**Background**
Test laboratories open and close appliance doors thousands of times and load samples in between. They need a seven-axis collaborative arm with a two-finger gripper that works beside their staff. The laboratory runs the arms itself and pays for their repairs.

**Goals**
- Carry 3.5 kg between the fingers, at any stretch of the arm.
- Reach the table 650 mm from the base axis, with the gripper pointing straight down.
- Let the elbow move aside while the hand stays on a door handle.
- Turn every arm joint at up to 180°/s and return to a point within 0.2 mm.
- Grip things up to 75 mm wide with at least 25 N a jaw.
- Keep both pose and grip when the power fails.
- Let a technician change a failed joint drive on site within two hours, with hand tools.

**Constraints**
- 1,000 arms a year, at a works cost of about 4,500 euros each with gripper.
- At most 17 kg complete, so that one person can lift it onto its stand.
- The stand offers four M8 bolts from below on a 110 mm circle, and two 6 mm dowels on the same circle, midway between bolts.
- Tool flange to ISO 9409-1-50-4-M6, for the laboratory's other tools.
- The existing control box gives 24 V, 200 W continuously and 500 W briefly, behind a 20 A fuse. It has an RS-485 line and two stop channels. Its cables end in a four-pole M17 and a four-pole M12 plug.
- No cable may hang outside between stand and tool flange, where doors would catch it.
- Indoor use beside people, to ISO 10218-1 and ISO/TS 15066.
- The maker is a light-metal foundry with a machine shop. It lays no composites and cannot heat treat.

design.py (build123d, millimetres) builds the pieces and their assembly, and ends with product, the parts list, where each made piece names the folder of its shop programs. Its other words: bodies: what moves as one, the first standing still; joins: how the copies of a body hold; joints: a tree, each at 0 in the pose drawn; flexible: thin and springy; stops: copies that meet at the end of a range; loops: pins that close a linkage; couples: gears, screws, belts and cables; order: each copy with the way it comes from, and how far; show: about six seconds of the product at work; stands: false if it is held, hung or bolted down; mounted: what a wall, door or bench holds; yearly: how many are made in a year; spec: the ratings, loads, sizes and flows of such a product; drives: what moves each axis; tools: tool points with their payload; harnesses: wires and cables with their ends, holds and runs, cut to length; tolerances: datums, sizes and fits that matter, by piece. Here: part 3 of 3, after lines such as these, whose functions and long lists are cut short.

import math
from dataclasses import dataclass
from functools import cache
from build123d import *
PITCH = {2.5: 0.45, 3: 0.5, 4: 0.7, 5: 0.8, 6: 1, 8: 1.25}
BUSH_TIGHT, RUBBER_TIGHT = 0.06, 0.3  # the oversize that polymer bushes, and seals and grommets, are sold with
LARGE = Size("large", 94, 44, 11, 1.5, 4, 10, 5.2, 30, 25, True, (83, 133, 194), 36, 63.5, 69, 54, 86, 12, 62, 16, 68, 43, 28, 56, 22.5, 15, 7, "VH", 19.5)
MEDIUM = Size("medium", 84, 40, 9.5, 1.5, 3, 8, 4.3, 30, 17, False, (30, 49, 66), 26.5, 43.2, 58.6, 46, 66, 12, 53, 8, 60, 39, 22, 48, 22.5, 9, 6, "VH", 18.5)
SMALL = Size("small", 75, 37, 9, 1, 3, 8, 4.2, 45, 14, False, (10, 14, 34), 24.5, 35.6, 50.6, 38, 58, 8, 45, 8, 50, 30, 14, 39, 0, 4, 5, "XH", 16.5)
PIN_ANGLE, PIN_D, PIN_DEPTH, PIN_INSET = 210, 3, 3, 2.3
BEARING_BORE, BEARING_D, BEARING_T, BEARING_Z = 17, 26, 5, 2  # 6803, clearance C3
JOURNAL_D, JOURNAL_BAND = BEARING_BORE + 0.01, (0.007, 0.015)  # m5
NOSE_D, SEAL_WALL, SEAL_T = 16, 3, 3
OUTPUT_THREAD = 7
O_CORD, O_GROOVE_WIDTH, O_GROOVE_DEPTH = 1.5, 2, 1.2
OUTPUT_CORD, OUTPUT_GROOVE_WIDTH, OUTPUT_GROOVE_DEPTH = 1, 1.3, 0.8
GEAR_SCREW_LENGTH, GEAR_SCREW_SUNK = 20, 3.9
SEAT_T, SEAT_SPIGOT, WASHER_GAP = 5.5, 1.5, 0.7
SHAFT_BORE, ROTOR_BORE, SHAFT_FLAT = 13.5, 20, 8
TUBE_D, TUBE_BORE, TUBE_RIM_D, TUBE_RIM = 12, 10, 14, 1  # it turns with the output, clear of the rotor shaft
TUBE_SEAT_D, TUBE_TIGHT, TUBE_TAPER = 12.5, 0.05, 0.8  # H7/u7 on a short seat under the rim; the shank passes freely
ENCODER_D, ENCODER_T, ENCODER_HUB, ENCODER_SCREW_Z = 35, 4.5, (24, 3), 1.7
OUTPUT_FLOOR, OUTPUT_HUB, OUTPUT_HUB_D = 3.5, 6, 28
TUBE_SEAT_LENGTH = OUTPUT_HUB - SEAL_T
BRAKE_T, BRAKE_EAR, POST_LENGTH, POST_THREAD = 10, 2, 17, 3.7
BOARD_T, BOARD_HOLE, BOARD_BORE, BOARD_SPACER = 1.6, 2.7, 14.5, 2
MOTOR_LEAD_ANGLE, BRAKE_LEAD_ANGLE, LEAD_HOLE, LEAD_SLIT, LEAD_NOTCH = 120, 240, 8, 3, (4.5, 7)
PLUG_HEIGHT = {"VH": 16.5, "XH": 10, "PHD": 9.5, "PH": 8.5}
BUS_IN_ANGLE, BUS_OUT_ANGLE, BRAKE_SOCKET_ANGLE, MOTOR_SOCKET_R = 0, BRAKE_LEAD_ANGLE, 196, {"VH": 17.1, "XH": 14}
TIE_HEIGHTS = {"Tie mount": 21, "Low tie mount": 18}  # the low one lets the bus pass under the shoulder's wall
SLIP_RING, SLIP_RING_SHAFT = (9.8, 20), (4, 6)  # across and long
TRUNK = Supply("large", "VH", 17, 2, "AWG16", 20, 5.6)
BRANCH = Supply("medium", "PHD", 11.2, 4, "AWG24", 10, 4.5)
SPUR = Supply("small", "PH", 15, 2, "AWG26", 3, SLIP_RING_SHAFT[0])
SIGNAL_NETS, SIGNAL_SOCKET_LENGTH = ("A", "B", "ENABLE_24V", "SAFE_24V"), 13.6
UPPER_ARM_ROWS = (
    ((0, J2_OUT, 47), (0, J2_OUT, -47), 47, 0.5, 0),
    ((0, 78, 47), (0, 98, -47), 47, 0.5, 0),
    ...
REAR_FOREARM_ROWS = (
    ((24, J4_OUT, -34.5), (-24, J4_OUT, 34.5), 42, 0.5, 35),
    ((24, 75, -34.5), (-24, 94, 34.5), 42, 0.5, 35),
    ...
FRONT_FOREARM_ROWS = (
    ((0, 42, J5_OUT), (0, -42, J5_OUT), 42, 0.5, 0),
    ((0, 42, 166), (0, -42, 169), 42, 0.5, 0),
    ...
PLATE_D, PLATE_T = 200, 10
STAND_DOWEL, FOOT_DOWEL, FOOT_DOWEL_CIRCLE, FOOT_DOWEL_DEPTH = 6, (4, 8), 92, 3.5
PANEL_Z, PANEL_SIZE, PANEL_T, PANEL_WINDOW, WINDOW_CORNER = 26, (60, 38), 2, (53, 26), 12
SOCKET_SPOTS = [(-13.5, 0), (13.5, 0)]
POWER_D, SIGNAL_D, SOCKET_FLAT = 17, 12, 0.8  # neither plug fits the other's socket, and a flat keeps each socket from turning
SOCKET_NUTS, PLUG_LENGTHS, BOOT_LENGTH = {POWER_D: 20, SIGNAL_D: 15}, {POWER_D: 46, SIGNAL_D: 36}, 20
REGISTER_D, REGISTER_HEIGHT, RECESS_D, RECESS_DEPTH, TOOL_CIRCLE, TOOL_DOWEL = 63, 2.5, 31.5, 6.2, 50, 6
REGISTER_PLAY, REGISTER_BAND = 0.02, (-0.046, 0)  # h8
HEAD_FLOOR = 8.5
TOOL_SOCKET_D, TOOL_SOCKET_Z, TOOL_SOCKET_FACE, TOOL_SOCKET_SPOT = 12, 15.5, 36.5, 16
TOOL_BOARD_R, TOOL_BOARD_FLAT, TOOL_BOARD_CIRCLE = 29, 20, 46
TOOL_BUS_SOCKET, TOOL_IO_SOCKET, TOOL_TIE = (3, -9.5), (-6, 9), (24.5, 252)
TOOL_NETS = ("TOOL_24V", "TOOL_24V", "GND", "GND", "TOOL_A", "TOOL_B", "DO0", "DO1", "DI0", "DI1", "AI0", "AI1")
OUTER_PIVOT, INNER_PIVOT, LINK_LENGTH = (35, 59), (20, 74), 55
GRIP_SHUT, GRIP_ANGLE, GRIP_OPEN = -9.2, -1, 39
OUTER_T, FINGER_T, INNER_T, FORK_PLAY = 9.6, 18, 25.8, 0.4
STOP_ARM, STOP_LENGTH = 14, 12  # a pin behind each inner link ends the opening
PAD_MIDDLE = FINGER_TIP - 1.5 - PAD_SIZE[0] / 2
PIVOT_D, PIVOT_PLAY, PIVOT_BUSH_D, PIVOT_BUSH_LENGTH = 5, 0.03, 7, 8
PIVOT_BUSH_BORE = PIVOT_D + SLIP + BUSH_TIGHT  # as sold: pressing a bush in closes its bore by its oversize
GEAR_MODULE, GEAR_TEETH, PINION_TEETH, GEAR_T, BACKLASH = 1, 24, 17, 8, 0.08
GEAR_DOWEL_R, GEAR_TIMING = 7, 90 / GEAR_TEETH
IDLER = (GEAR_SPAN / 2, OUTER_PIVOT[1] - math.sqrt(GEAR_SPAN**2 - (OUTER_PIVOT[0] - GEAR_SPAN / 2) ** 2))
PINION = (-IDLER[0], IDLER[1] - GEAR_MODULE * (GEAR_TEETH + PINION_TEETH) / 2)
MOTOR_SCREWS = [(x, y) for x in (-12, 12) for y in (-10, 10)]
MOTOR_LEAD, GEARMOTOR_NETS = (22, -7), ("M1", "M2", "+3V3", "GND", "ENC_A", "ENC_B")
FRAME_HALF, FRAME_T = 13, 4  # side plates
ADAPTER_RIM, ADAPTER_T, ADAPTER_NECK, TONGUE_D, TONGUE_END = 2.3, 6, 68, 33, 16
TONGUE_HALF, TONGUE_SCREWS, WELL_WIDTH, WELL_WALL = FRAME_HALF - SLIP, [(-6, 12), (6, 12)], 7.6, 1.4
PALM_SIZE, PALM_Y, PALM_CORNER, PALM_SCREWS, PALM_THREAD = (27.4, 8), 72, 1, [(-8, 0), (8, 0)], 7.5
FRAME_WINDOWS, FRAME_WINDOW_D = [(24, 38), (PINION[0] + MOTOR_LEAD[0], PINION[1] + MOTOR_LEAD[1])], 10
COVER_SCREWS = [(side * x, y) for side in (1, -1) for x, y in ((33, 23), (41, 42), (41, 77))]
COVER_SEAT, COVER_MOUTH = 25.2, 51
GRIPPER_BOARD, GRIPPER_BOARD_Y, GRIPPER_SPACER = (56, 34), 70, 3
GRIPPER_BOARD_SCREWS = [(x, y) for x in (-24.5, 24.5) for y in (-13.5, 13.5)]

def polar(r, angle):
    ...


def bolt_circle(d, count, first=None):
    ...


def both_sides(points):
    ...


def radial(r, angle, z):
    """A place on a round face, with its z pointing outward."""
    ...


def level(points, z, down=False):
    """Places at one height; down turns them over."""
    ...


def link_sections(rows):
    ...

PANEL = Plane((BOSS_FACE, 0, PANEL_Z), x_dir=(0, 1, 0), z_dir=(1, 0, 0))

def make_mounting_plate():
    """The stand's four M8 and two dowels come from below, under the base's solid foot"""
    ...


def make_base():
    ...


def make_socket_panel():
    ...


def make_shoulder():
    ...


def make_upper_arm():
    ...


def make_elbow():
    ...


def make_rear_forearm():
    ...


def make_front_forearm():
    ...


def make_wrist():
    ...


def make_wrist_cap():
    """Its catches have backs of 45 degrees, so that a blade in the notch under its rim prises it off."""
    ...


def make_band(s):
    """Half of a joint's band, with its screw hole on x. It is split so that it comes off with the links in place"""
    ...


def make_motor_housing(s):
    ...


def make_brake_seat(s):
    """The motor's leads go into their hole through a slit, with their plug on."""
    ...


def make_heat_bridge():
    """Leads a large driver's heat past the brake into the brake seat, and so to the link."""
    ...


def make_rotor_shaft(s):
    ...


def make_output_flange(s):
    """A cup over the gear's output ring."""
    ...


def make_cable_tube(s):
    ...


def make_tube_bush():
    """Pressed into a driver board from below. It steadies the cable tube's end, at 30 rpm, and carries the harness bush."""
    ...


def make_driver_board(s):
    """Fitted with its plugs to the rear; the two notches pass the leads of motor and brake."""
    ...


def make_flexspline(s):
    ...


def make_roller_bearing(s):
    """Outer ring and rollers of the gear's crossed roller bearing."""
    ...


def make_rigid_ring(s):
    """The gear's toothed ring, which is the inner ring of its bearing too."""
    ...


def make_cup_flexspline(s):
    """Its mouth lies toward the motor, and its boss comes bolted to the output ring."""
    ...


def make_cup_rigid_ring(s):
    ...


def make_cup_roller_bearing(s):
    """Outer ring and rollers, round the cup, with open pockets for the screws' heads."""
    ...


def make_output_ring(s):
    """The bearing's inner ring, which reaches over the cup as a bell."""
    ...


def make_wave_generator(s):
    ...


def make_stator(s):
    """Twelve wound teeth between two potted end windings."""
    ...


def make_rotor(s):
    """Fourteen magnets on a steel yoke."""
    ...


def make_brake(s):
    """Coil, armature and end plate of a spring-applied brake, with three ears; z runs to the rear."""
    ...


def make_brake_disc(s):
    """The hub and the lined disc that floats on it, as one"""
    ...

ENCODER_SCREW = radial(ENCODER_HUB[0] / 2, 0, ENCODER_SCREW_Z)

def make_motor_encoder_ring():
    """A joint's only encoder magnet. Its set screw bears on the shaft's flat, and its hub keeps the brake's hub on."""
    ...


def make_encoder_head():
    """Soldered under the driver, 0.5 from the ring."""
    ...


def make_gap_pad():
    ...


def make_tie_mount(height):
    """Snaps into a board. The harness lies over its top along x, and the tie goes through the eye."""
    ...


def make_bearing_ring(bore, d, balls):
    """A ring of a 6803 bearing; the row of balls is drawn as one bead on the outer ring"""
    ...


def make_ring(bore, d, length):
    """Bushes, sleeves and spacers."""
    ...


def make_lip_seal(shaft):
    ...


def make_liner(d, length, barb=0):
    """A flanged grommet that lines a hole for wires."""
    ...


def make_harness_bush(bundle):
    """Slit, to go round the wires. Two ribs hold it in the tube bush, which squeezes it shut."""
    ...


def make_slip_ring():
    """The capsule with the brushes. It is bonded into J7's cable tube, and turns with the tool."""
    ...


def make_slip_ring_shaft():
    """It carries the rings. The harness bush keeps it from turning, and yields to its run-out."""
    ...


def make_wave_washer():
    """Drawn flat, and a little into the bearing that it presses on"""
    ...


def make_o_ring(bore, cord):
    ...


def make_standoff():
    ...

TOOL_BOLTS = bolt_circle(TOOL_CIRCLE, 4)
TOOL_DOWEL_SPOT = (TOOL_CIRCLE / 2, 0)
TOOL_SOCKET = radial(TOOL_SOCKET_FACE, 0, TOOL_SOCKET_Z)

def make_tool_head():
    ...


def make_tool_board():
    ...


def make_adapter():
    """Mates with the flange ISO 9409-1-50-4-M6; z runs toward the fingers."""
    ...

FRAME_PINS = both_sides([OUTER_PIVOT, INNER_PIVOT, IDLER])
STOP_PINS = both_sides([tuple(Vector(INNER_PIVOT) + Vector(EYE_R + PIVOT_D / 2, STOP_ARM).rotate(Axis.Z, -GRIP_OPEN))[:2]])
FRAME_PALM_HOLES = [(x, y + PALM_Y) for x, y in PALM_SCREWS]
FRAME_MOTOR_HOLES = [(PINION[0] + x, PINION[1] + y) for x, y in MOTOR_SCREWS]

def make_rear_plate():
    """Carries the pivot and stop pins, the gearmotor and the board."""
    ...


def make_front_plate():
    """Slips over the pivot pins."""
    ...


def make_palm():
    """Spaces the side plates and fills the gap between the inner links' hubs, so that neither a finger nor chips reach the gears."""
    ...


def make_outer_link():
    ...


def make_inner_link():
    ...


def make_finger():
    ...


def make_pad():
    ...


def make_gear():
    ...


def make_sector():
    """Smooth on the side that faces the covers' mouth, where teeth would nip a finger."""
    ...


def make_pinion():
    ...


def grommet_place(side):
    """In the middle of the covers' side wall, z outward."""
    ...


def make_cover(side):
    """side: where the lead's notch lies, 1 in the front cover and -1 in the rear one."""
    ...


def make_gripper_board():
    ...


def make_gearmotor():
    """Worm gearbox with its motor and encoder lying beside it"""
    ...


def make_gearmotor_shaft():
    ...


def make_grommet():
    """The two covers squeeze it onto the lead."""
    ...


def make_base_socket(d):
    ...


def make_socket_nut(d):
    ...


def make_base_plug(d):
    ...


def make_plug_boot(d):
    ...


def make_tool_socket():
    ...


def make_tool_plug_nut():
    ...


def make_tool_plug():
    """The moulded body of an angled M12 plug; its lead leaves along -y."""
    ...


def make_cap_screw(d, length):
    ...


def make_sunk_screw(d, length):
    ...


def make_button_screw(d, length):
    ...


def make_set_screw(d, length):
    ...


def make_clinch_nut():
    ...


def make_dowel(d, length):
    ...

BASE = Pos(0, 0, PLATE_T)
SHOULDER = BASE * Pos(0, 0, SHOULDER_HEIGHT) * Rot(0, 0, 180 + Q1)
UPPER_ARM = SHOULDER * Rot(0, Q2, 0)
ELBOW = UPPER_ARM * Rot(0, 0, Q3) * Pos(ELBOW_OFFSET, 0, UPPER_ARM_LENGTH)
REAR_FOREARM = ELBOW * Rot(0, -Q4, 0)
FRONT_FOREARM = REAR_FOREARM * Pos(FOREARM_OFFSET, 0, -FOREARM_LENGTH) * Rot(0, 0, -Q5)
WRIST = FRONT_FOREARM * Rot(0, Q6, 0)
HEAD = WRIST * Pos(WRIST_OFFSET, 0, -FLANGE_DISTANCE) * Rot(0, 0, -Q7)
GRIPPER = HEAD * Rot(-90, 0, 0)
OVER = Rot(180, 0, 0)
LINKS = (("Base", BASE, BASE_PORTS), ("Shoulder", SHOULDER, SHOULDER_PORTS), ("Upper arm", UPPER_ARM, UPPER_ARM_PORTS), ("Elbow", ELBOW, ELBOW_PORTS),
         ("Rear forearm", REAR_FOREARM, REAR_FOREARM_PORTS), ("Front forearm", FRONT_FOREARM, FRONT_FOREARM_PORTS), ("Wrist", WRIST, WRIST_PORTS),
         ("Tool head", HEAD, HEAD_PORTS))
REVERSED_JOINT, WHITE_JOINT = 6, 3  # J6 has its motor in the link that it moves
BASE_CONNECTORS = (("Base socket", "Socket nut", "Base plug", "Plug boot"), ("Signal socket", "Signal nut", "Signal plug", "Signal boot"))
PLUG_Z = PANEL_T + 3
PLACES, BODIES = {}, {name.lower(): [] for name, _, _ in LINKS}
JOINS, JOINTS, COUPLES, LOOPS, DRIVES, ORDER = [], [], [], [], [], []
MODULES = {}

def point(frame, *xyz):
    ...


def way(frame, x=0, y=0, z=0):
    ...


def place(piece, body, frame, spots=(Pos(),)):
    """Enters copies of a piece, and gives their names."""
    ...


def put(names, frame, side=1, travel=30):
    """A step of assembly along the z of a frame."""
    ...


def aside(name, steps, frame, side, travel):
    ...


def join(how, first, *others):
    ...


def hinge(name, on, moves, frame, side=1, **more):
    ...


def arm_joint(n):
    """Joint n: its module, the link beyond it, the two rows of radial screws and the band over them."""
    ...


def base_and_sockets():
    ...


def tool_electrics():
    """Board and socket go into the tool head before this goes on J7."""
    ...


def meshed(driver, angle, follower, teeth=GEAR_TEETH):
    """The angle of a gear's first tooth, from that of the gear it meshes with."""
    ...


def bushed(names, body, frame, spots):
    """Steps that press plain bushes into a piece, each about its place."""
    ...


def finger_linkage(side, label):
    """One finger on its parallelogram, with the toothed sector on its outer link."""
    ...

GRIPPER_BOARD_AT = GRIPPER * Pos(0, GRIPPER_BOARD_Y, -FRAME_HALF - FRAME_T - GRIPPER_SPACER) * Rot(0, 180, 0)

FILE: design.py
def gripper():
    body, outside, back = "tool head", FRAME_HALF + FRAME_T, Rot(0, 180, 0)
    adapter_at = HEAD * OVER
    adapter = place("Adapter", body, adapter_at)
    dowel = place("Adapter dowel", body, adapter_at * Pos(*TOOL_DOWEL_SPOT, -ADAPTER_T))
    join("press", adapter, dowel)
    ORDER.extend([*aside("adapter", [put(adapter, adapter_at), put(dowel, adapter_at, -1)], adapter_at, 1, 30),
                  put(place("Adapter screw", body, adapter_at, level(TOOL_BOLTS, ADAPTER_T - 0.2)), adapter_at)])

    rear, front = place("Rear plate", body, GRIPPER * Pos(0, 0, -outside)), place("Front plate", body, GRIPPER * Pos(0, 0, FRAME_HALF))
    pins = place("Pivot pin", body, GRIPPER, level(FRAME_PINS, -outside - 0.5)) + place("Stop pin", body, GRIPPER, level(STOP_PINS, -outside - 0.5))
    nuts = place("Clinch nut", body, GRIPPER, level(TONGUE_SCREWS, outside))
    liners = place("Window grommet", body, GRIPPER, level(FRAME_WINDOWS, -outside))
    join("press", rear, pins, liners)
    join("press", front, nuts)
    near, far = IDLER, (-IDLER[0], IDLER[1])
    near_angle = meshed(OUTER_PIVOT, GEAR_TIMING - GRIP_ANGLE, near)
    far_angle = meshed(near, near_angle, far)
    pinion_at = GRIPPER * Pos(*PINION, OUTER_T / 2) * Rot(0, 0, meshed(far, far_angle, PINION, PINION_TEETH))
    motor = place("Gearmotor", body, GRIPPER * Pos(*PINION, -FRAME_HALF))
    shaft, pinion = place("Gearmotor shaft", "pinion", pinion_at), place("Pinion", "pinion", pinion_at)
    join("glue", pinion, shaft)  # the key drives it, retaining compound keeps it on
    hinge("pinion", body, "pinion", pinion_at)
    steps = [put(rear, GRIPPER), put(pins, GRIPPER), put(liners, GRIPPER, -1), put(motor + shaft, GRIPPER, 1, 40),
             put(place("Gearmotor screw", body, GRIPPER, level(FRAME_MOTOR_HOLES, -outside, down=True)), GRIPPER, -1), put(pinion, GRIPPER),
             put(place("Link spacer", body, GRIPPER, level(both_sides([OUTER_PIVOT]), -FRAME_HALF)), GRIPPER, 1, 40),
             put(place("Idler spacer", body, GRIPPER, level([near, far], -FRAME_HALF)), GRIPPER, 1, 40)]
    for name, spot, angle in (("first idler", near, near_angle), ("second idler", far, far_angle)):
        at = GRIPPER * Pos(*spot, OUTER_T / 2) * Rot(0, 0, angle)
        gear = place("Gear", name, at)
        hinge(name, body, name, at)
        steps += aside(name, [put(gear, at), *bushed(gear, name, at, [Pos(0, 0, GEAR_T / 2)])], GRIPPER, 1, 30)
    steps += [*finger_linkage(1, "first"), *finger_linkage(-1, "second"),
              put(place("Palm", body, GRIPPER * Pos(0, PALM_Y)), GRIPPER, 1, 40),
              put(place("Frame screw", body, GRIPPER, level(FRAME_PALM_HOLES, -outside, down=True)), GRIPPER, -1),
              *aside("front plate", [put(front, GRIPPER), put(nuts, GRIPPER)], GRIPPER, 1, 30),
              put(place("Frame screw", body, GRIPPER, level(FRAME_PALM_HOLES, outside)), GRIPPER),
              put(place("Gripper board spacer", body, GRIPPER_BOARD_AT, level(GRIPPER_BOARD_SCREWS, -GRIPPER_SPACER)), GRIPPER, -1),
              put(place("Gripper board", body, GRIPPER_BOARD_AT), GRIPPER, -1),
              put(place("Spacer screw", body, GRIPPER_BOARD_AT, level(GRIPPER_BOARD_SCREWS, BOARD_T)), GRIPPER, -1)]
    COUPLES.extend([{"follows": "first idler", "drive": "grip", "ratio": 1, "between": ["Gear-1", "Sector-1"]},
                    {"follows": "second idler", "drive": "first idler", "ratio": -1, "between": ["Gear-2", "Gear-1"]},
                    {"follows": "second grip", "drive": "second idler", "ratio": -1, "between": ["Sector-2", "Gear-2"]},
                    {"follows": "pinion", "drive": "second idler", "ratio": -GEAR_TEETH / PINION_TEETH, "between": ["Pinion-1", "Gear-2"]}])
    # 3 N m x 24 / 17, less a fifth for friction, gives 30 N a jaw, and the board's current limit allows no more at a stall.
    DRIVES.append({"joint": "grip", "by": motor + shaft, "rated": 3.3, "peak": 3.3, "speed": 50, "brake": True})

    for name, face in (("Front cover", GRIPPER), ("Rear cover", GRIPPER * back)):
        steps += [put(place(name, body, face), face, 1, 45), put(place("Cover screw", body, face, level(COVER_SCREWS, COVER_SEAT)), face)]
    steps.insert(-2, put(place("Grommet", body, GRIPPER * grommet_place(1)), GRIPPER, -1))
    ORDER.extend([*aside("gripper", steps, adapter_at, 1, 30), put(place("Tongue screw", body, GRIPPER, level(TONGUE_SCREWS, -outside, down=True)), GRIPPER, -1, 65)])
    socket = HEAD * TOOL_SOCKET
    ORDER.append(put(place("Tool plug nut", body, socket * Pos(0, 0, 5)) + place("Tool plug", body, socket * Pos(0, 0, 16) * Rot(0, 0, -12)), socket))


base_and_sockets()
for number in range(1, len(LINKS)):
    arm_joint(number)
tool_electrics()
gripper()

# ================================================================ wiring
# Supply: 24 V comes from the control box (8.3 A as a rule, 20.8 A at most) by the M17 socket, and goes from driver to driver (J1 in, J2 out).
# As far as the fifth joint, wires, contacts and planes bear all that the box gives, and the box's own fuse protects them. The fifth driver fuses the branch
# to wrist and tool, and the seventh the spur to the tool: each fuse bears all the rated loads behind it at once, and no more than its wires and contacts do.
# Stop: two channels come by the M12 socket, and go on by the signal plugs (J5 in, J6 out), each in its own sheath. SAFE_24V (1.8 A, fused at 2.5 A in the box)
# alone feeds the brakes' coils and each driver's 12 V converter. ENABLE_24V (limited to 10 mA) lets that converter run, which feeds the gates of bridge and brake switch.
# The stop button opens both. Either one makes the gates fall dead and the springs close all brakes, whatever the firmware does.
# Each driver reads both lines back, and before each start the box opens them in turn, so that a short to the supply or between them is found.
# The supply's contactor opens after a stop, and the resistor for braking energy lies on the arm's side of it.
# RS-485 runs as a twisted pair all the way. Each driver makes 3.3 V for its logic from the supply. Its bridge feeds the motor (J3) by two leads and
# two contacts a phase, which bear the peak; a low-side switch feeds the brake (J4). The encoder's two heads sit on its underside and need no cable.
# They count the motor's turns without power too, so that a joint's angle is known over both of its turns.
# Beyond the first, third and fifth joint the bus lies in one wide, loose turn, so that no wire twists by more than 800 degrees a metre. The seventh has a slip ring.
# The tool board passes 24 V (fused at 2 A), a second RS-485 pair and six signals to the M12 socket. The gripper's board drives its motor, never above
# the rated 0.5 A, and reads its encoder through one lead. Ways and wire sizes
HARNESSES = []
# All of the bus is fine-stranded and lies loose. The pair is two thin-walled cores of 0.7 without a jacket; a stop line is one of 0.8 in a second sheath
PAIR, STOP_LINE, SIGNAL_CABLE_D = "2x0.08 twisted pair PTFE robot cable", "1x0.14 sheathed PTFE robot cable", 1.4
SIGNAL_COLOURS = ("yellow", "green", "violet", "orange")
POWER_PINS, SIGNAL_PINS, BRAKE_AMPS = (1, 3, 2, 4), (2, 4, 3, 1), 0.3  # the base's sockets, in the order of the bus
# Free lengths from each driver onward: from its two plugs to its harness bush, through the joint to the next hold, and on to the two plugs there
BUS_LENGTHS = {1: ((42, 36), 475, (22, 25)), 2: ((42, 36), 370, (19, 24)), 3: ((40, 35), 450, (19, 24)), 4: ((40, 35), 330, (19, 24)), 5: ((35, 34), 615, (32, 34))}
LEADS = {LARGE: ("AWG18", 70, 55), MEDIUM: ("AWG20", 65, 55), SMALL: ("AWG24", 60, 50)}  # the motor's wire and its length, and the brake's length


def harness(name, after, ends, *runs, **more):
    HARNESSES.append({"name": name, **({"after": after} if after else {}), "ends": ends, "runs": list(runs), **more})


def supply_wires(supply, fused=False, pins=None):
    """From the end "near" to "far", each with its share of the fuse before it."""
    return [["FUSED_24V>+24V" if fused and net == "+24V" else net, f"near.{pins[k] if pins else k + 1}", f"far.{k + 1}",
             f"{supply.wire} flex PTFE {'red' if net == '+24V' else 'black'}", supply.fuse / supply.wires] for k, net in enumerate(supply.nets)]


def signal_cables(n, near, far, near_pins=(1, 2, 3, 4), far_pins=(1, 2, 3, 4)):
    """The cables to driver n: the RS-485 pair and, if pins are given for them, the two stop channels."""
    amps = (0.05, 0.05, 0.01, round(BRAKE_AMPS * (len(LINKS) - n), 1))
    cores = [[net, str(a), str(b), *rest] for net, a, b, *rest in zip(SIGNAL_NETS, near_pins, far_pins, SIGNAL_COLOURS, amps)]
    cables = [(PAIR, cores[:2]), *((STOP_LINE, [core]) for core in cores[2:])]
    return [{"kind": kind, "d": SIGNAL_CABLE_D, "from": near, "to": far, "cores": within} for kind, within in cables]


def coil(frame, first, last, r, angles):
    """Points on a coil round z, whose middle goes from first to last."""
    return [point(frame, *Vector(first) + (Vector(last) - Vector(first)) * k / (len(angles) - 1) + Vector(polar(r, a))) for k, a in enumerate(angles)]


def spine(frame, rows, *shares):
    """Points along the middle of a link."""
    rings = link_sections(rows)
    return [point(frame, *sum(ring, Vector()) / len(ring)) for ring in (rings[round(share * (len(rings) - 1))] for share in shares)]


def module_leads(n, m):
    s, top = m.size, PLUG_HEIGHT[m.size.plugs]
    wire, motor_length, brake_length = LEADS[s]
    notch, lug = s.board_r - 1.8, s.brake_d / 2 + 3.5
    motor = {"on": m.stator, "by": "lead", "pitch": 0.7, "at": point(m.at, *polar(s.lead_r, MOTOR_LEAD_ANGLE), s.stator_z), "out": way(m.at, z=-1),
             "row": way(m.at, *polar(1, MOTOR_LEAD_ANGLE + 90))}
    harness(f"J{n} motor lead", m.stator, {"motor": motor, "driver": m.socket(3, after=m.last)},
            ["motor", motor_length, point(m.at, *polar(s.lead_r, MOTOR_LEAD_ANGLE), s.brake_z - 2), m.over(notch, MOTOR_LEAD_ANGLE, 0),
             m.over(notch - 3, MOTOR_LEAD_ANGLE, top - 3), m.over((notch - 3 + MOTOR_SOCKET_R[s.plugs]) / 2, MOTOR_LEAD_ANGLE, top + 5), "driver"],
            wires=[[net, f"motor.{pin}", f"driver.{pin}", f"{wire} PTFE {dict(U='yellow', V='green', W='blue')[net]}", s.amps / 2] for pin, net in enumerate("UUVVWW", 1)])
    brake = {"on": m.brake, "by": "lead", "at": point(m.at, *polar(lug, BRAKE_LEAD_ANGLE), s.brake_z - 4.5), "out": way(m.at, z=-1)}
    harness(f"J{n} brake lead", m.last, {"brake": brake, "driver": m.socket(4)},
            ["brake", brake_length, m.over(notch, BRAKE_LEAD_ANGLE, 0), m.over(notch, BRAKE_LEAD_ANGLE, 7),
             m.over(notch - 2, (BRAKE_LEAD_ANGLE + BRAKE_SOCKET_ANGLE) / 2, PLUG_HEIGHT["PH"] + 4), "driver"],
            wires=[["SAFE_24V", "brake.1", "driver.1", "AWG24 PTFE red", BRAKE_AMPS], ["BRAKE", "brake.2", "driver.2", "AWG24 PTFE white", BRAKE_AMPS]])


def led(frame, *spots):
    return [point(frame, *spot) for spot in spots]


def base_harnesses():
    panel, m = BASE * PANEL.location, MODULES[1]
    power, signal = ({"on": f"{pieces[0]}-1", "by": "solder", "pitch": 3, "at": point(panel, *spot, PANEL_T - 11), "out": way(panel, z=-1), "row": way(panel, x=1)}
                     for pieces, spot in zip(BASE_CONNECTORS, SOCKET_SPOTS))
    over_power, over_signal = m.landings(BUS_IN_ANGLE)
    harness("Base supply", "Signal nut-1", {"near": power, "far": m.socket(1)},
            ["near", 145, *led(BASE, (16, -18, 16), (-8, -20, 12), (-20, 0, 12), (-4, 14, 14)), over_power, "far"], wires=supply_wires(TRUNK, pins=POWER_PINS))
    harness("Base signals", "Signal nut-1", {"near": signal, "far": m.socket(5)},
            ["near", 145, *led(BASE, (20, 22, 22), (-6, 24, 22), (-20, 2, 22), (-2, -14, 24)), over_signal, "far"], cables=signal_cables(1, "near", "far", SIGNAL_PINS))


def arm_bus():
    ways = {2: [point(SHOULDER, 1, 9, -66), *coil(SHOULDER, (0, -12, -58), (0, -4, -84), 33, range(135, 496, 45)), point(SHOULDER, 0, -42, -48)],
            3: [*spine(UPPER_ARM, UPPER_ARM_ROWS, 0.18), *led(UPPER_ARM, (0, 106, 30), (0, 106, 90), (20, 88, 120), (22, 62, 105), (0, 55, 80))],
            4: [point(ELBOW, -59, 6, -54), *coil(ELBOW, (-38, -8, -48), (-48, -2, -66), 30, range(90, -361, -45))],
            5: [*spine(REAR_FOREARM, REAR_FOREARM_ROWS, 0.14), *led(REAR_FOREARM, (30, 104, -38), (66, 92, -80), (84, 56, -92), (84, 50, -62))],
            6: [point(FRONT_FOREARM, -6, 7, 151), *coil(FRONT_FOREARM, (0, -6, 146), (0, -10, 142), 31, range(180, 586, 45)),
                *spine(FRONT_FOREARM, FRONT_FOREARM_ROWS, 0.5, 0.65, 0.8), *MODULES[REVERSED_JOINT].tube_way()[::-1]]}
    for n, points in ways.items():
        m, to, (arches, crossing, tails) = MODULES[n - 1], MODULES[n], BUS_LENGTHS[n - 1]
        # The far end is plugged and made fast while the next module is still outside its link.
        near, far = {"fitted_in_place": True, "keyed": "white housing"}, {"after": to.bush, "keyed": "black housing"}
        if n == REVERSED_JOINT:
            far["fitted_in_place"], hold, last = True, to.grip(-1), [[top] for top in to.arches(BUS_IN_ANGLE)]
        else:
            hold, last = to.tie(), [[], []]
        first = m.arches(BUS_OUT_ANGLE)
        harness(f"Bus from J{n - 1}", m.bush,
                {"near": m.socket(2, **near), "near signals": m.socket(6, **near), "far": to.socket(1, **far), "far signals": to.socket(5, **far)},
                ["near", arches[0], first[0], "bush", crossing, *m.tube_way(), *points, "hold", tails[0], *last[0], "far"],
                ["near signals", arches[1], first[1], "bush"], ["hold", tails[1], *last[1], "far signals"],
                wires=supply_wires(m.outlet, m.outlet is not m.inlet), cables=signal_cables(n, "near signals", "far signals"),
                holds={"bush": m.grip(), "hold": {**hold, "after": to.bush}})

def wrist_bus():
    """J6 and J7 both sit in the wrist, so no joint lies between their drivers. The tool takes no stop channel."""
    pitch, roll = MODULES[REVERSED_JOINT], MODULES[REVERSED_JOINT + 1]
    starts, ends = pitch.landings(BUS_OUT_ANGLE), roll.landings(BUS_IN_ANGLE)
    harness("Supply from J6", pitch.last, {"near": pitch.socket(2, keyed="white housing"), "far": roll.socket(1, keyed="black housing")},
            ["near", 120, starts[0], *led(WRIST, (12, 42, 19), (36, 32, 18), (52, 12, 25)), ends[0], "far"], wires=supply_wires(BRANCH))
    harness("Signals from J6", pitch.last, {"near": pitch.socket(6, keyed="white housing"), "far": roll.socket(5, keyed="black housing")},
            ["near", 130, starts[1], *led(WRIST, (0, 47, -4), (24, 38, 0), (44, 30, 8), (52, 18, 20)), ends[1], "far"], cables=signal_cables(REVERSED_JOINT + 1, "near", "far"))

    def leads(piece, z, side):
        return {"on": f"{piece}-1", "by": "lead", "pitch": 0.5, "at": point(roll.at, 0, 0, SMALL.tube_back + z), "out": way(roll.at, z=side), "row": way(roll.at, x=1)}

    pair = signal_cables(len(LINKS), "near", "far", (5, 6), (5, 6))
    harness("Slip ring shaft lead", roll.bush, {"near": roll.socket(2, fitted_in_place=True), "far": leads("Slip ring shaft", -SLIP_RING_SHAFT[1], -1)},
            ["near", 31, roll.arches(BUS_OUT_ANGLE)[0], "far"], wires=supply_wires(SPUR, True), cables=pair)
    rim = HEAD * Rot(0, 0, TOOL_TIE[1]) * Pos(TOOL_BOARD_R - 1.2, 0, HEAD_FLOOR + BOARD_SPACER + BOARD_T)
    harness("Slip ring lead", "Slip ring-1", {"near": leads("Slip ring", SLIP_RING[1], 1), "far": {"board": "Tool board-1", "ref": "J1", "fitted_in_place": True}},
            ["near", 120, roll.tube_way()[1], *led(HEAD, (-6, -2, 18), (-18, -6, 18), (-23, -16, 17)), "hold", 50, *led(HEAD, (6, -28, 16), (22, -20, 17), (24, -12, 16)), "far"],
            wires=supply_wires(SPUR), cables=pair, holds={"hold": {"tie": "Tool board-1", "at": point(rim, 0, 0, SPUR.bundle / 2), "along": way(rim, y=1)}})


def tool_wiring():
    socket, grommet = HEAD * TOOL_SOCKET, PLACES["Grommet"][0]
    colours = ("brown", "blue", "white", "green", "pink", "yellow", "black", "grey", "red", "violet", "orange", "green")
    harness("Tool socket lead", "Tool socket-1",
            {"socket": {"on": "Tool socket-1", "by": "lead", "pitch": 0.8, "at": point(socket, 0, 0, -6), "out": way(socket, z=-1), "row": way(socket, y=1)},
             "board": {"board": "Tool board-1", "ref": "J2", "fitted_in_place": True}}, ["socket", 46, point(HEAD, 18, 6, 17), point(HEAD, 6, 13, 18), "board"],
            wires=[[net, f"socket.{pin}", f"board.{pin}", f"AWG28 PTFE {colour}", 0.5 if pin <= 4 else 0.1] for pin, (net, colour) in enumerate(zip(TOOL_NETS, colours), 1)])
    plug, window, motor_window = PLACES["Tool plug"][0], *FRAME_WINDOWS
    harness("Gripper lead", "Grommet-1",
            {"plug": {"on": "Tool socket-1", "drawn": "Tool plug-1", "by": "M12 12", "at": point(plug, 0, -28, 10), "out": way(plug, z=1), "exit": way(plug, y=-1)},
             "strip": {"by": "strip", "body": "tool head", "at": point(grommet, 0, 0, -6), "along": way(grommet, z=-1)},
             "board": {"board": "Gripper board-1", "ref": "J1"}},
            ["plug", 128, point(GRIPPER, 66, -22, -45), point(GRIPPER, 69, 5, -44), point(GRIPPER, 68, 29, -10), "grommet", 6, "strip"],
            ["strip", 50, point(GRIPPER, *window, -10), point(GRIPPER, *window, -18), point(GRIPPER, 17, 44, -23), "board"],
            holds={"grommet": {"by": "Grommet-1", "at": point(grommet, 0, 0, 0), "along": way(grommet, z=-1)}},
            cables=[{"kind": "4x0.14 twisted pair flex cable", "d": 3.6, "from": "plug", "to": "strip",
                     "cores": [["+24V", "1", "1", "brown", 0.6], ["GND", "3", "2", "white", 0.6], ["TOOL_A", "5", "3", "pink", 0.05], ["TOOL_B", "6", "4", "yellow", 0.05]]}],
            wires=[[net, f"strip.{pin}", f"board.{pin}", f"AWG26 {colour}", amps]
                   for pin, (net, colour, amps) in enumerate((("+24V", "brown", 0.6), ("GND", "white", 0.6), ("TOOL_A", "pink", 0.05), ("TOOL_B", "yellow", 0.05)), 1)])
    harness("Gripper motor lead", "Spacer screw-7",
            {"motor": {"on": "Gearmotor-1", "by": "lead", "pitch": 0.9, "at": point(GRIPPER, *motor_window, 0.5 - FRAME_HALF), "out": way(GRIPPER, z=-1), "row": way(GRIPPER, x=1)},
             "board": {"board": "Gripper board-1", "ref": "J2", "fitted_in_place": True}},
            ["motor", 37, point(GRIPPER, *motor_window, -18), point(GRIPPER, 7, 28, -22), "board"],
            wires=[[net, f"motor.{pin}", f"board.{pin}", f"AWG26 PTFE {colour}", 0.5 if pin <= 2 else 0.02]
                   for pin, (net, colour) in enumerate(zip(GEARMOTOR_NETS, ("red", "black", "brown", "green", "yellow", "white")), 1)])


def box_cables():
    """The two cables to the control box, which is not part of the arm."""
    panel = BASE * PANEL.location
    cables = (("Power", "M17 4", "4x1.5 flex cable", 8.5, TRUNK.fuse / 2), ("Signal", "M12 4", "4x0.34 screened twisted pair cable", 5.7, 1.8))
    for (name, plug, kind, d, amps), (socket, _, _, boot), (x, y), length in zip(cables, BASE_CONNECTORS, SOCKET_SPOTS, PLUG_LENGTHS.values()):
        harness(f"{name} cable", None,
                {"plug": {"on": f"{socket}-1", "drawn": f"{boot}-1", "by": plug, "at": point(panel, x, y, PLUG_Z + length + BOOT_LENGTH), "out": way(panel, z=1)},
                 "box": {"by": "open", "at": point(panel, 2 * x - 20, d / 2 - PANEL_Z - PLATE_T + 1, 220), "out": way(panel, z=-1)}},
                ["plug", 165, "box"], cables=[{"kind": kind, "d": d, "from": "plug", "to": "box", "amps": amps}])


for number, module in MODULES.items():
    module_leads(number, module)
base_harnesses()
arm_bus()
wrist_bus()
tool_wiring()
box_cables()

# ================================================================ assembly


def copies(name, piece):
    return [at * piece for at in PLACES[name]]


if __name__ == "__main__":
    assembly = Compound(children=[
        *copies("Mounting plate", make_mounting_plate()),  # Mounting plate
        *copies("Base", make_base()),  # Base
        *copies("Socket panel", make_socket_panel()),  # Socket panel
        *copies("Shoulder", make_shoulder()),  # Shoulder
        *copies("Upper arm", make_upper_arm()),  # Upper arm
        *copies("Elbow", make_elbow()),  # Elbow
        *copies("Rear forearm", make_rear_forearm()),  # Rear forearm
        *copies("Front forearm", make_front_forearm()),  # Front forearm
        *copies("Wrist", make_wrist()),  # Wrist
        *copies("Wrist cap", make_wrist_cap()),  # Wrist cap
        *copies("Tool head", make_tool_head()),  # Tool head
        *copies("Tool board", make_tool_board()),  # Tool board
        *copies("Band white", make_band(MEDIUM)),  # Band white
        *copies("Band large", make_band(LARGE)),  # Band large
        *copies("Band medium", make_band(MEDIUM)),  # Band medium
        *copies("Band small", make_band(SMALL)),  # Band small
        *copies("Motor housing large", make_motor_housing(LARGE)),  # Motor housing large
        *copies("Motor housing medium", make_motor_housing(MEDIUM)),  # Motor housing medium
        *copies("Motor housing small", make_motor_housing(SMALL)),  # Motor housing small
        *copies("Brake seat large", make_brake_seat(LARGE)),  # Brake seat large
        *copies("Brake seat medium", make_brake_seat(MEDIUM)),  # Brake seat medium
        *copies("Brake seat small", make_brake_seat(SMALL)),  # Brake seat small
        *copies("Rotor shaft large", make_rotor_shaft(LARGE)),  # Rotor shaft large
        *copies("Rotor shaft medium", make_rotor_shaft(MEDIUM)),  # Rotor shaft medium
        *copies("Rotor shaft small", make_rotor_shaft(SMALL)),  # Rotor shaft small
        *copies("Output flange large", make_output_flange(LARGE)),  # Output flange large
        *copies("Output flange medium", make_output_flange(MEDIUM)),  # Output flange medium
        *copies("Output flange small", make_output_flange(SMALL)),  # Output flange small
        *copies("Cable tube large", make_cable_tube(LARGE)),  # Cable tube large
        *copies("Cable tube medium", make_cable_tube(MEDIUM)),  # Cable tube medium
        *copies("Cable tube small", make_cable_tube(SMALL)),  # Cable tube small
        *copies("Tube bush", make_tube_bush()),  # Tube bush
        *copies("Heat bridge", make_heat_bridge()),  # Heat bridge
        *copies("Driver board large", make_driver_board(LARGE)),  # Driver board large
        *copies("Driver board medium", make_driver_board(MEDIUM)),  # Driver board medium
        *copies("Driver board forearm", make_driver_board(MEDIUM)),  # Driver board forearm
        *copies("Driver board small", make_driver_board(SMALL)),  # Driver board small
        *copies("Driver board flange", make_driver_board(SMALL)),  # Driver board flange
        *copies("Flexspline large", make_cup_flexspline(LARGE)),  # Flexspline large
        *copies("Flexspline medium", make_flexspline(MEDIUM)),  # Flexspline medium
        *copies("Flexspline small", make_flexspline(SMALL)),  # Flexspline small
        *copies("Roller bearing large", make_cup_roller_bearing(LARGE)),  # Roller bearing large
        *copies("Roller bearing medium", make_roller_bearing(MEDIUM)),  # Roller bearing medium
        *copies("Roller bearing small", make_roller_bearing(SMALL)),  # Roller bearing small
        *copies("Rigid ring large", make_cup_rigid_ring(LARGE)),  # Rigid ring large
        *copies("Rigid ring medium", make_rigid_ring(MEDIUM)),  # Rigid ring medium
        *copies("Rigid ring small", make_rigid_ring(SMALL)),  # Rigid ring small
        *copies("Output ring large", make_output_ring(LARGE)),  # Output ring large
        *copies("Wave generator large", make_wave_generator(LARGE)),  # Wave generator large
        *copies("Wave generator medium", make_wave_generator(MEDIUM)),  # Wave generator medium
        *copies("Wave generator small", make_wave_generator(SMALL)),  # Wave generator small
        *copies("Stator large", make_stator(LARGE)),  # Stator large
        *copies("Stator medium", make_stator(MEDIUM)),  # Stator medium
        *copies("Stator small", make_stator(SMALL)),  # Stator small
        *copies("Rotor large", make_rotor(LARGE)),  # Rotor large
        *copies("Rotor medium", make_rotor(MEDIUM)),  # Rotor medium
        *copies("Rotor small", make_rotor(SMALL)),  # Rotor small
        *copies("Brake large", make_brake(LARGE)),  # Brake large
        *copies("Brake medium", make_brake(MEDIUM)),  # Brake medium
        *copies("Brake small", make_brake(SMALL)),  # Brake small
        *copies("Brake disc large", make_brake_disc(LARGE)),  # Brake disc large
        *copies("Brake disc medium", make_brake_disc(MEDIUM)),  # Brake disc medium
        *copies("Brake disc small", make_brake_disc(SMALL)),  # Brake disc small
        *copies("O-ring large", make_o_ring(LARGE.o_ring, O_CORD)),  # O-ring large
        *copies("O-ring medium", make_o_ring(MEDIUM.o_ring, O_CORD)),  # O-ring medium
        *copies("O-ring small", make_o_ring(SMALL.o_ring, O_CORD)),  # O-ring small
        *copies("Output O-ring large", make_o_ring(LARGE.output_o_ring, OUTPUT_CORD)),  # Output O-ring large
        *copies("Output O-ring medium", make_o_ring(MEDIUM.output_o_ring, OUTPUT_CORD)),  # Output O-ring medium
        *copies("Output O-ring small", make_o_ring(SMALL.output_o_ring, OUTPUT_CORD)),  # Output O-ring small
        *copies("Motor encoder ring", make_motor_encoder_ring()),  # Motor encoder ring
        *copies("Encoder head", make_encoder_head()),  # Encoder head
        *copies("Gap pad", make_gap_pad()),  # Gap pad
        *copies("Tie mount", make_tie_mount(TIE_HEIGHTS["Tie mount"])),  # Tie mount
        *copies("Low tie mount", make_tie_mount(TIE_HEIGHTS["Low tie mount"])),  # Low tie mount
        *copies("Lip seal", make_lip_seal(BEARING_BORE)),  # Lip seal
        *copies("Output lip seal", make_lip_seal(NOSE_D)),  # Output lip seal
        *copies("Lead grommet", make_ring(LEAD_HOLE - 2, LEAD_HOLE + RUBBER_TIGHT, SEAT_T)),  # Lead grommet
        *copies("Tube grommet", make_liner(TUBE_BORE, 6)),  # Tube grommet
        *copies("Window grommet", make_liner(FRAME_WINDOW_D, FRAME_T, 0.4)),  # Window grommet
        *copies("Harness bush large", make_harness_bush(TRUNK.bundle)),  # Harness bush large
        *copies("Harness bush medium", make_harness_bush(BRANCH.bundle)),  # Harness bush medium
        *copies("Harness bush small", make_harness_bush(SPUR.bundle)),  # Harness bush small
        *copies("Slip ring", make_slip_ring()),  # Slip ring
        *copies("Slip ring shaft", make_slip_ring_shaft()),  # Slip ring shaft
        *copies("Wave washer", make_wave_washer()),  # Wave washer
        *copies("Standoff", make_standoff()),  # Standoff
        *copies("Adapter", make_adapter()),  # Adapter
        *copies("Rear plate", make_rear_plate()),  # Rear plate
        *copies("Front plate", make_front_plate()),  # Front plate
        *copies("Outer link", make_outer_link()),  # Outer link
        *copies("Inner link", make_inner_link()),  # Inner link
        *copies("Finger", make_finger()),  # Finger
        *copies("Pad", make_pad()),  # Pad
        *copies("Gear", make_gear()),  # Gear
        *copies("Sector", make_sector()),  # Sector
        *copies("Pinion", make_pinion()),  # Pinion
        *copies("Gripper board", make_gripper_board()),  # Gripper board
        *copies("Gearmotor", make_gearmotor()),  # Gearmotor
        *copies("Gearmotor shaft", make_gearmotor_shaft()),  # Gearmotor shaft
        *copies("Palm", make_palm()),  # Palm
        *copies("Grommet", make_grommet()),  # Grommet
        *copies("Base socket", make_base_socket(POWER_D)),  # Base socket
        *copies("Socket nut", make_socket_nut(POWER_D)),  # Socket nut
        *copies("Base plug", make_base_plug(POWER_D)),  # Base plug
        *copies("Plug boot", make_plug_boot(POWER_D)),  # Plug boot
        *copies("Signal socket", make_base_socket(SIGNAL_D)),  # Signal socket
        *copies("Signal nut", make_socket_nut(SIGNAL_D)),  # Signal nut
        *copies("Signal plug", make_base_plug(SIGNAL_D)),  # Signal plug
        *copies("Signal boot", make_plug_boot(SIGNAL_D)),  # Signal boot
        *copies("Tool socket", make_tool_socket()),  # Tool socket
        *copies("Tool plug nut", make_tool_plug_nut()),  # Tool plug nut
        *copies("Tool plug", make_tool_plug()),  # Tool plug
        *copies("Front cover", make_cover(1)),  # Front cover
        *copies("Rear cover", make_cover(-1)),  # Rear cover
        *copies("Bearing inner ring", make_bearing_ring(BEARING_BORE, 19.9, False)),  # Bearing inner ring
        *copies("Bearing outer ring", make_bearing_ring(20.5, BEARING_D, True)),  # Bearing outer ring
        *copies("Pivot bush", make_ring(PIVOT_BUSH_BORE, PIVOT_BUSH_D + BUSH_TIGHT, PIVOT_BUSH_LENGTH)),  # Pivot bush
        *copies("Link spacer", make_ring(5.1, 8, 8)),  # Link spacer
        *copies("Idler spacer", make_ring(5.1, 8, 17.5)),  # Idler spacer
        *copies("Board spacer", make_ring(BOARD_HOLE, 5, BOARD_SPACER)),  # Board spacer
        *copies("Gripper board spacer", make_ring(BOARD_HOLE, 5, GRIPPER_SPACER)),  # Gripper board spacer
        *copies("Link screw M4", make_sunk_screw(4, 10)),  # Link screw M4
        *copies("Link screw M3", make_sunk_screw(3, 8)),  # Link screw M3
        *copies("Foot screw", make_sunk_screw(5, 14)),  # Foot screw
        *copies("Adapter screw", make_sunk_screw(6, 14)),  # Adapter screw
        *copies("Gear screw", make_cap_screw(3, GEAR_SCREW_LENGTH)),  # Gear screw
        *copies("Rim screw", make_cap_screw(3, 16)),  # Rim screw
        *copies("Output screw", make_cap_screw(3, 10)),  # Output screw
        *copies("Seat screw", make_cap_screw(2.5, 10)),  # Seat screw
        *copies("Board screw", make_cap_screw(2.5, 6)),  # Board screw
        *copies("Spacer screw", make_cap_screw(2.5, 8)),  # Spacer screw
        *copies("Cover screw", make_cap_screw(2.5, 12)),  # Cover screw
        *copies("Frame screw", make_sunk_screw(3, 10)),  # Frame screw
        *copies("Tongue screw", make_cap_screw(4, 40)),  # Tongue screw
        *copies("Clinch nut", make_clinch_nut()),  # Clinch nut
        *copies("Encoder screw", make_set_screw(2.5, 4)),  # Encoder screw
        *copies("Gearmotor screw", make_button_screw(3, 8)),  # Gearmotor screw
        *copies("Panel screw", make_button_screw(3, 6)),  # Panel screw
        *copies("Band screw", make_button_screw(2.5, 5)),  # Band screw
        *copies("Locating pin", make_dowel(PIN_D, 2 * PIN_DEPTH)),  # Locating pin
        *copies("Gear dowel", make_dowel(PIN_D, 16)),  # Gear dowel
        *copies("Pivot pin", make_dowel(PIVOT_D, 35)),  # Pivot pin
        *copies("Finger pin", make_dowel(PIVOT_D, FINGER_T)),  # Finger pin
        *copies("Fork pin", make_dowel(PIVOT_D, 26)),  # Fork pin
        *copies("Stop pin", make_dowel(PIVOT_D, STOP_LENGTH)),  # Stop pin
        *copies("Foot dowel", make_dowel(*FOOT_DOWEL)),  # Foot dowel
        *copies("Adapter dowel", make_dowel(TOOL_DOWEL, 12)),  # Adapter dowel
    ])


# ================================================================ product
WHITE, SILVER, BLACK = "#f4f3f0 paint", "anodised aluminium", "#1b1b1d anodised"
CAST, BAR, SHEET = "aluminium A356", "aluminium 6061-T6", "aluminium 5052-H32"


def made(material, finish, *names):
    return {name: {"folder": name.lower().replace(" ", "_"), "material": material, "finish": finish} for name in names}


def bought(name, finish, grams, material="steel", threads=()):
    return {"bought": name, "finish": finish, "material": material, "grams": grams, **({"threads": list(threads)} if threads else {})}


def thread(at, d, depth, male=False, pitch=None):
    return {"male": male, "d": d, "pitch": pitch or PITCH[d], "from": point(at, 0, 0, 0), "to": point(at, 0, 0, -depth)}


def module_pieces(s, grams):
    gear = (f"strain wave gearbox, short high-torque {'cup' if s.cup else 'hat'} type, size {s.gear}, {abs(s.ratio)}:1, with sealed crossed roller bearing, "
            + "{} N m nominal, {} on average, {} at start and stop".format(*s.gear_torques))
    motor = f"frameless brushless motor {s.stator_d} x {s.stator_length}, 24 V, {s.motor_torque} N m, {s.amps} A, 3100 rpm"
    band_threads = [thread(radial(s.band_r, s.band_angle + a, s.band_screw_z - s.gear_z), 2.5, 5) for a in (0, 180)]
    output_threads = [thread(at, 3, OUTPUT_THREAD) for at in level(bolt_circle(s.output_circle, s.output_screws), s.gear_length)]
    return {**made(SHEET, SILVER, f"Band {s.name}"), **made(BAR, "aluminium", f"Motor housing {s.name}", f"Output flange {s.name}", f"Cable tube {s.name}"),
            **made("alloy steel 42CrMo4", "steel", f"Rotor shaft {s.name}"), **made("FR4", "green", f"Driver board {s.name}"),
            f"Flexspline {s.name}": bought(gear, "steel", grams[0]),
            f"Roller bearing {s.name}": bought(gear, "blackened steel", grams[1], threads=band_threads),
            f"Rigid ring {s.name}": bought(gear, "steel", grams[2], threads=() if s.cup else output_threads),
            **({f"Output ring {s.name}": bought(gear, "steel", grams[6], threads=output_threads)} if s.cup else {}),
            f"Wave generator {s.name}": bought(gear, "steel", grams[3]),
            f"Stator {s.name}": bought(motor, "copper", grams[4]),
            f"Rotor {s.name}": bought(motor, "nickel", grams[5]),
            f"O-ring {s.name}": {"bought": f"ORING {s.o_ring}x{O_CORD}", "material": "rubber NBR"},
            f"Output O-ring {s.name}": {"bought": f"ORING {s.output_o_ring}x{OUTPUT_CORD}", "material": "rubber NBR"}}


def brake_pieces(s, torque, grams):
    brake = f"spring-applied holding brake {s.brake_d} x {BRAKE_T}, 24 V {s.brake_watts} W, {torque} N m"
    return {**made(BAR, "aluminium", f"Brake seat {s.name}"),
            f"Brake {s.name}": bought(brake, "zinc steel", grams[0]), f"Brake disc {s.name}": bought(brake, "blackened steel", grams[1])}


def tube_fit(s):
    """The bands of the cable tube's press fit."""
    bore = [TUBE_SEAT_D / 2, 0, s.cup_depth + OUTPUT_HUB - TUBE_SEAT_LENGTH / 2]
    seat = [(TUBE_SEAT_D + TUBE_TIGHT) / 2, 0, s.tube_length - TUBE_RIM - TUBE_SEAT_LENGTH / 2]
    return {f"Output flange {s.name}": {"features": [{"at": bore, "size": "H7"}]}, f"Cable tube {s.name}": {"features": [{"at": seat, "size": "h7"}]}}


def journal_fit(s):
    """The band of the two journals, whose press fits hold the inner rings and the wave generator against the gear's thrust."""
    band = [round(BEARING_BORE + limit - JOURNAL_D, 3) for limit in JOURNAL_BAND]
    front, rear = ([JOURNAL_D / 2, 0, z] for z in (BEARING_Z + BEARING_T / 2, s.back_z + SEAT_SPIGOT - BEARING_T / 2))
    return {f"Rotor shaft {s.name}": {"datums": [front], "features": [{"at": at, "size": band} for at in (front, rear)]}}


def flange_fit():
    """The bands of the two centring diameters of ISO 9409-1-50-4-M6."""
    band = [round(limit + REGISTER_PLAY, 3) for limit in REGISTER_BAND]
    register = {"at": [(REGISTER_D - REGISTER_PLAY) / 2, 0, REGISTER_HEIGHT / 2], "size": band}
    return {"Tool head": {"features": [register, {"at": [0, 0, RECESS_DEPTH / 2], "d": RECESS_D, "size": "H7"}]}}


def connector_pieces(names, d, socket, plug, grams):
    return dict(zip(names, (bought(socket, "nickel", grams[0], "brass", [thread(Pos(), d, 11, True, 1), thread(Pos(0, 0, 11), d, 9, True, 1)]),
                            bought(f"panel nut M{d} x 1", "nickel", grams[1], "brass", [thread(Pos(0, 0, 3), d, 3, pitch=1)]),
                            bought(plug, "nickel", grams[2], "brass", [thread(Pos(0, 0, 8), d, 8, pitch=1)]),
                            bought(plug, "black rubber", grams[3], "rubber"))))


GEARMOTOR = "DC motor 24 V 12 W with self-locking worm gear and encoder, 3 N m, 12 rpm"
BASE_PLUG, SIGNAL_PLUG, TOOL_PLUG = "circular cable plug M17, 4 poles, with boot", "screened M12 plug, 4 poles, with boot", "angled M12 plug, 12 poles"
ENCODER = "hollow-shaft absolute kit encoder, multipole nonius ring with two heads, 17 bits a turn, Wiegand turn counter without battery, 3.3 V, SPI"
CAPSULE = "miniature capsule slip ring 9.8 x 20, 6 ways of 1.5 A, gold contacts, with leads, two of them a twisted pair for RS-485"
STANDARD_PARTS = {
    "Bearing inner ring": "BEARING 6803", "Bearing outer ring": "BEARING 6803",
    "Link screw M4": "ISO10642 M4x10", "Link screw M3": "ISO10642 M3x8", "Adapter screw": "ISO10642 M6x14",
    "Gear screw": "ISO4762 M3x20", "Rim screw": "ISO4762 M3x16", "Output screw": "ISO4762 M3x10", "Seat screw": "ISO4762 M2.5x10", "Board screw": "ISO4762 M2.5x6",
    "Spacer screw": "ISO4762 M2.5x8", "Frame screw": "ISO10642 M3x10", "Gearmotor screw": "ISO7380 M3x8", "Panel screw": "ISO7380 M3x6",
    "Locating pin": "ISO2338 3x6", "Gear dowel": "ISO2338 3x16", "Finger pin": "ISO2338 5x18", "Fork pin": "ISO2338 5x26",
    "Adapter dowel": "ISO2338 6x12", "Stop pin": "ISO2338 5x12", "Foot dowel": "ISO2338 4x8",
    "Tongue screw": "ISO4762 M4x40", "Clinch nut": "CLINCH M4", "Encoder screw": "ISO4026 M2.5x4"}

product = {
    "name": "Seven-axis collaborative arm with two-finger gripper",
    "yearly": 1000,
    "pieces": {
        **made(CAST, WHITE, "Base", "Shoulder", "Upper arm", "Elbow", "Rear forearm", "Front forearm", "Wrist"),
        **made(SHEET, WHITE, "Band white"),
        **made(SHEET, SILVER, "Socket panel"),
        **made(BAR, SILVER, "Mounting plate", "Tool head"),
        **made(BAR, BLACK, "Adapter", "Rear plate", "Front plate", "Palm", "Outer link", "Inner link", "Finger"),
        **made("ABS", "#f4f3f0 plastic", "Front cover", "Rear cover"),
        **made("acetal (POM)", "#f4f3f0 plastic", "Wrist cap"),
        **made("acetal (POM)", "white plastic", "Tube bush"),
        **made(BAR, "aluminium", "Heat bridge"),
        **made("alloy steel 42CrMo4", "steel", "Gear", "Sector", "Pinion"),  # tempered to 30 HRC as sold; greased
        **made("rubber NBR", "black rubber", "Pad"),
        **made("FR4", "green", "Driver board forearm", "Driver board flange", "Tool board", "Gripper board"),
        **module_pieces(LARGE, (60, 155, 170, 145, 279, 176, 285)),
        **module_pieces(MEDIUM, (75, 255, 190, 58, 179, 97)),
        **module_pieces(SMALL, (60, 225, 140, 40, 88, 20)),
        **brake_pieces(LARGE, 1.32, (130, 18)),
        **brake_pieces(MEDIUM, 0.7, (95, 14)),
        **brake_pieces(SMALL, 0.32, (58, 10)),
        **{name: {"bought": standard} for name, standard in STANDARD_PARTS.items()},
        "Foot screw": {"bought": "ISO10642 M5x14", "finish": "stainless steel"},
        "Band screw": {"bought": "ISO7380 M2.5x5", "finish": "stainless steel"},
        "Cover screw": {"bought": "ISO4762 M2.5x12", "finish": "blackened steel"},
        "Pivot pin": bought("hardened dowel pin ISO 8734, 5 x 35", "steel", 5.4),
        "Motor encoder ring": bought(ENCODER, "dark grey plastic", 13, threads=[thread(ENCODER_SCREW, 2.5, ENCODER_HUB[0] / 2 - SHAFT_FLAT)]),
        "Encoder head": bought(ENCODER, "black plastic", 1, "PA6"),
        "Gap pad": bought("thermal gap pad 8 x 22 x 1.2, 5 W/m K, insulating", "grey rubber", 0.6, "silicone"),
        **{name: bought(f"snap-in standoff cable tie mount, {height} high, for a 4 mm hole, heat stabilised", "black plastic", 0.7, "PA6")
           for name, height in TIE_HEIGHTS.items()},
        "Lip seal": bought("radial lip seal 17 x 23 x 3", "black rubber", 1, "rubber NBR"),
        "Output lip seal": bought("radial lip seal 16 x 22 x 3", "black rubber", 1, "rubber NBR"),
        "Lead grommet": bought("slit sleeve grommet for an 8 mm hole", "black rubber", 0.2, "rubber"),
        "Tube grommet": bought("flanged sleeve grommet for a 10 mm tube", "black rubber", 0.1, "rubber"),
        "Window grommet": bought("flanged grommet for a 10 mm hole", "black rubber", 0.1, "rubber"),
        **{f"Harness bush {s.name}": bought(f"slit grommet for a 10 mm hole and {s.bundle} mm cable", "black rubber", 0.5, "rubber") for s in (TRUNK, BRANCH, SPUR)},
        "Slip ring": bought(CAPSULE, "black plastic", 4, "PC"),
        "Slip ring shaft": bought(CAPSULE, "brass", 1, "brass"),
        "Wave washer": {**bought("wave spring washer 21.5 x 25.6, free height 1.5", "blackened steel", 0.3, "spring steel"), "flexible": True},
        "Pivot bush": bought("polymer plain bush 5 x 7 x 8, bore E10 once pressed into an H7 seat", "dark grey plastic", 0.2, "acetal (POM)"),
        "Link spacer": bought("spacer sleeve 5.1 x 8 x 8", "black plastic", 0.3, "PA6"),
        "Idler spacer": bought("spacer sleeve 5.1 x 8 x 17.5", "black plastic", 0.6, "PA6"),
        "Board spacer": bought("spacer sleeve 2.7 x 5 x 2", "brass", 0.2, "brass"),
        "Gripper board spacer": bought("spacer sleeve 2.7 x 5 x 3", "brass", 0.3, "brass"),
        "Standoff": bought("hexagon standoff M2.5 x 17, male and female", "brass", 2.4, "brass",
                           [thread(Pos(), 2.5, 5, male=True), thread(Pos(0, 0, POST_LENGTH), 2.5, 6)]),
        "Gearmotor": bought(GEARMOTOR, "zinc steel", 135, threads=[thread(at, 3, 6) for at in level(MOTOR_SCREWS, 0, down=True)]),
        "Gearmotor shaft": bought(GEARMOTOR, "steel", 5),
        "Grommet": bought("strain relief grommet for 3.6 mm cable", "black rubber", 0.3, "rubber"),
        **connector_pieces(BASE_CONNECTORS[0], POWER_D, "circular panel socket M17, 4 poles, 14 A", BASE_PLUG, (22, 3, 45, 3)),
        **connector_pieces(BASE_CONNECTORS[1], SIGNAL_D, "M12 panel socket, 4 poles, 4 A", SIGNAL_PLUG, (11, 2, 25, 2)),
        "Tool socket": bought("M12 panel socket, 12 poles", "nickel", 10, "brass",
                              [thread(Pos(), TOOL_SOCKET_D, 6, True, 1), thread(Pos(0, 0, 12), TOOL_SOCKET_D, 9.5, True, 1)]),
        "Tool plug nut": bought(TOOL_PLUG, "nickel", 6, "brass", [thread(Pos(0, 0, 7), TOOL_SOCKET_D, 7, pitch=1)]),
        "Tool plug": bought(TOOL_PLUG, "black plastic", 6, "PA6")},
    "bodies": BODIES,
    "joins": JOINS,
    "joints": JOINTS,
    "couples": COUPLES,
    "loops": LOOPS,
    "drives": DRIVES,
    "stops": [{"joint": "grip", "at": GRIP_OPEN - GRIP_ANGLE, "between": ["Inner link-1", "Stop pin-1"]}],
    "tools": [{"on": "Tool head-1", "at": point(GRIPPER, 0, OUTER_PIVOT[1] + LINK_LENGTH + PAD_MIDDLE, 0), "payload_kg": 3.5}],
    "harnesses": HARNESSES,
    "tolerances": {**tube_fit(LARGE), **tube_fit(MEDIUM), **tube_fit(SMALL), **journal_fit(LARGE), **journal_fit(MEDIUM), **journal_fit(SMALL), **flange_fit()},
    "order": ORDER,
    "show": [{"move": {"grip": 38}, "seconds": 1.2},
             {"move": {"J1": -35, "J2": -12, "J3": 35, "J4": 18, "J5": -45, "J6": -25, "J7": 60}, "seconds": 1.3},
             {"move": {"J1": -80, "J2": 38, "J3": 0, "J4": 12, "J5": 0, "J6": -21, "J7": -80}, "seconds": 1.5},
             {"move": {"grip": 0}, "seconds": 1.2},
             {"move": {"J1": 0, "J2": 0, "J4": 0, "J6": 0, "J7": 0}, "seconds": 1.6}],
    "stands": False,  # it is bolted to its stand
    "mounted": ["Mounting plate-1"],
    "spec": {"grams": 13700 + 800 + 840,  # arm, gripper and mounting plate
             "volts": 24, "watts": 200, "mates": [["Tool head-1", "PCD 50"], ["Base-1", "PCD 110"]]}}
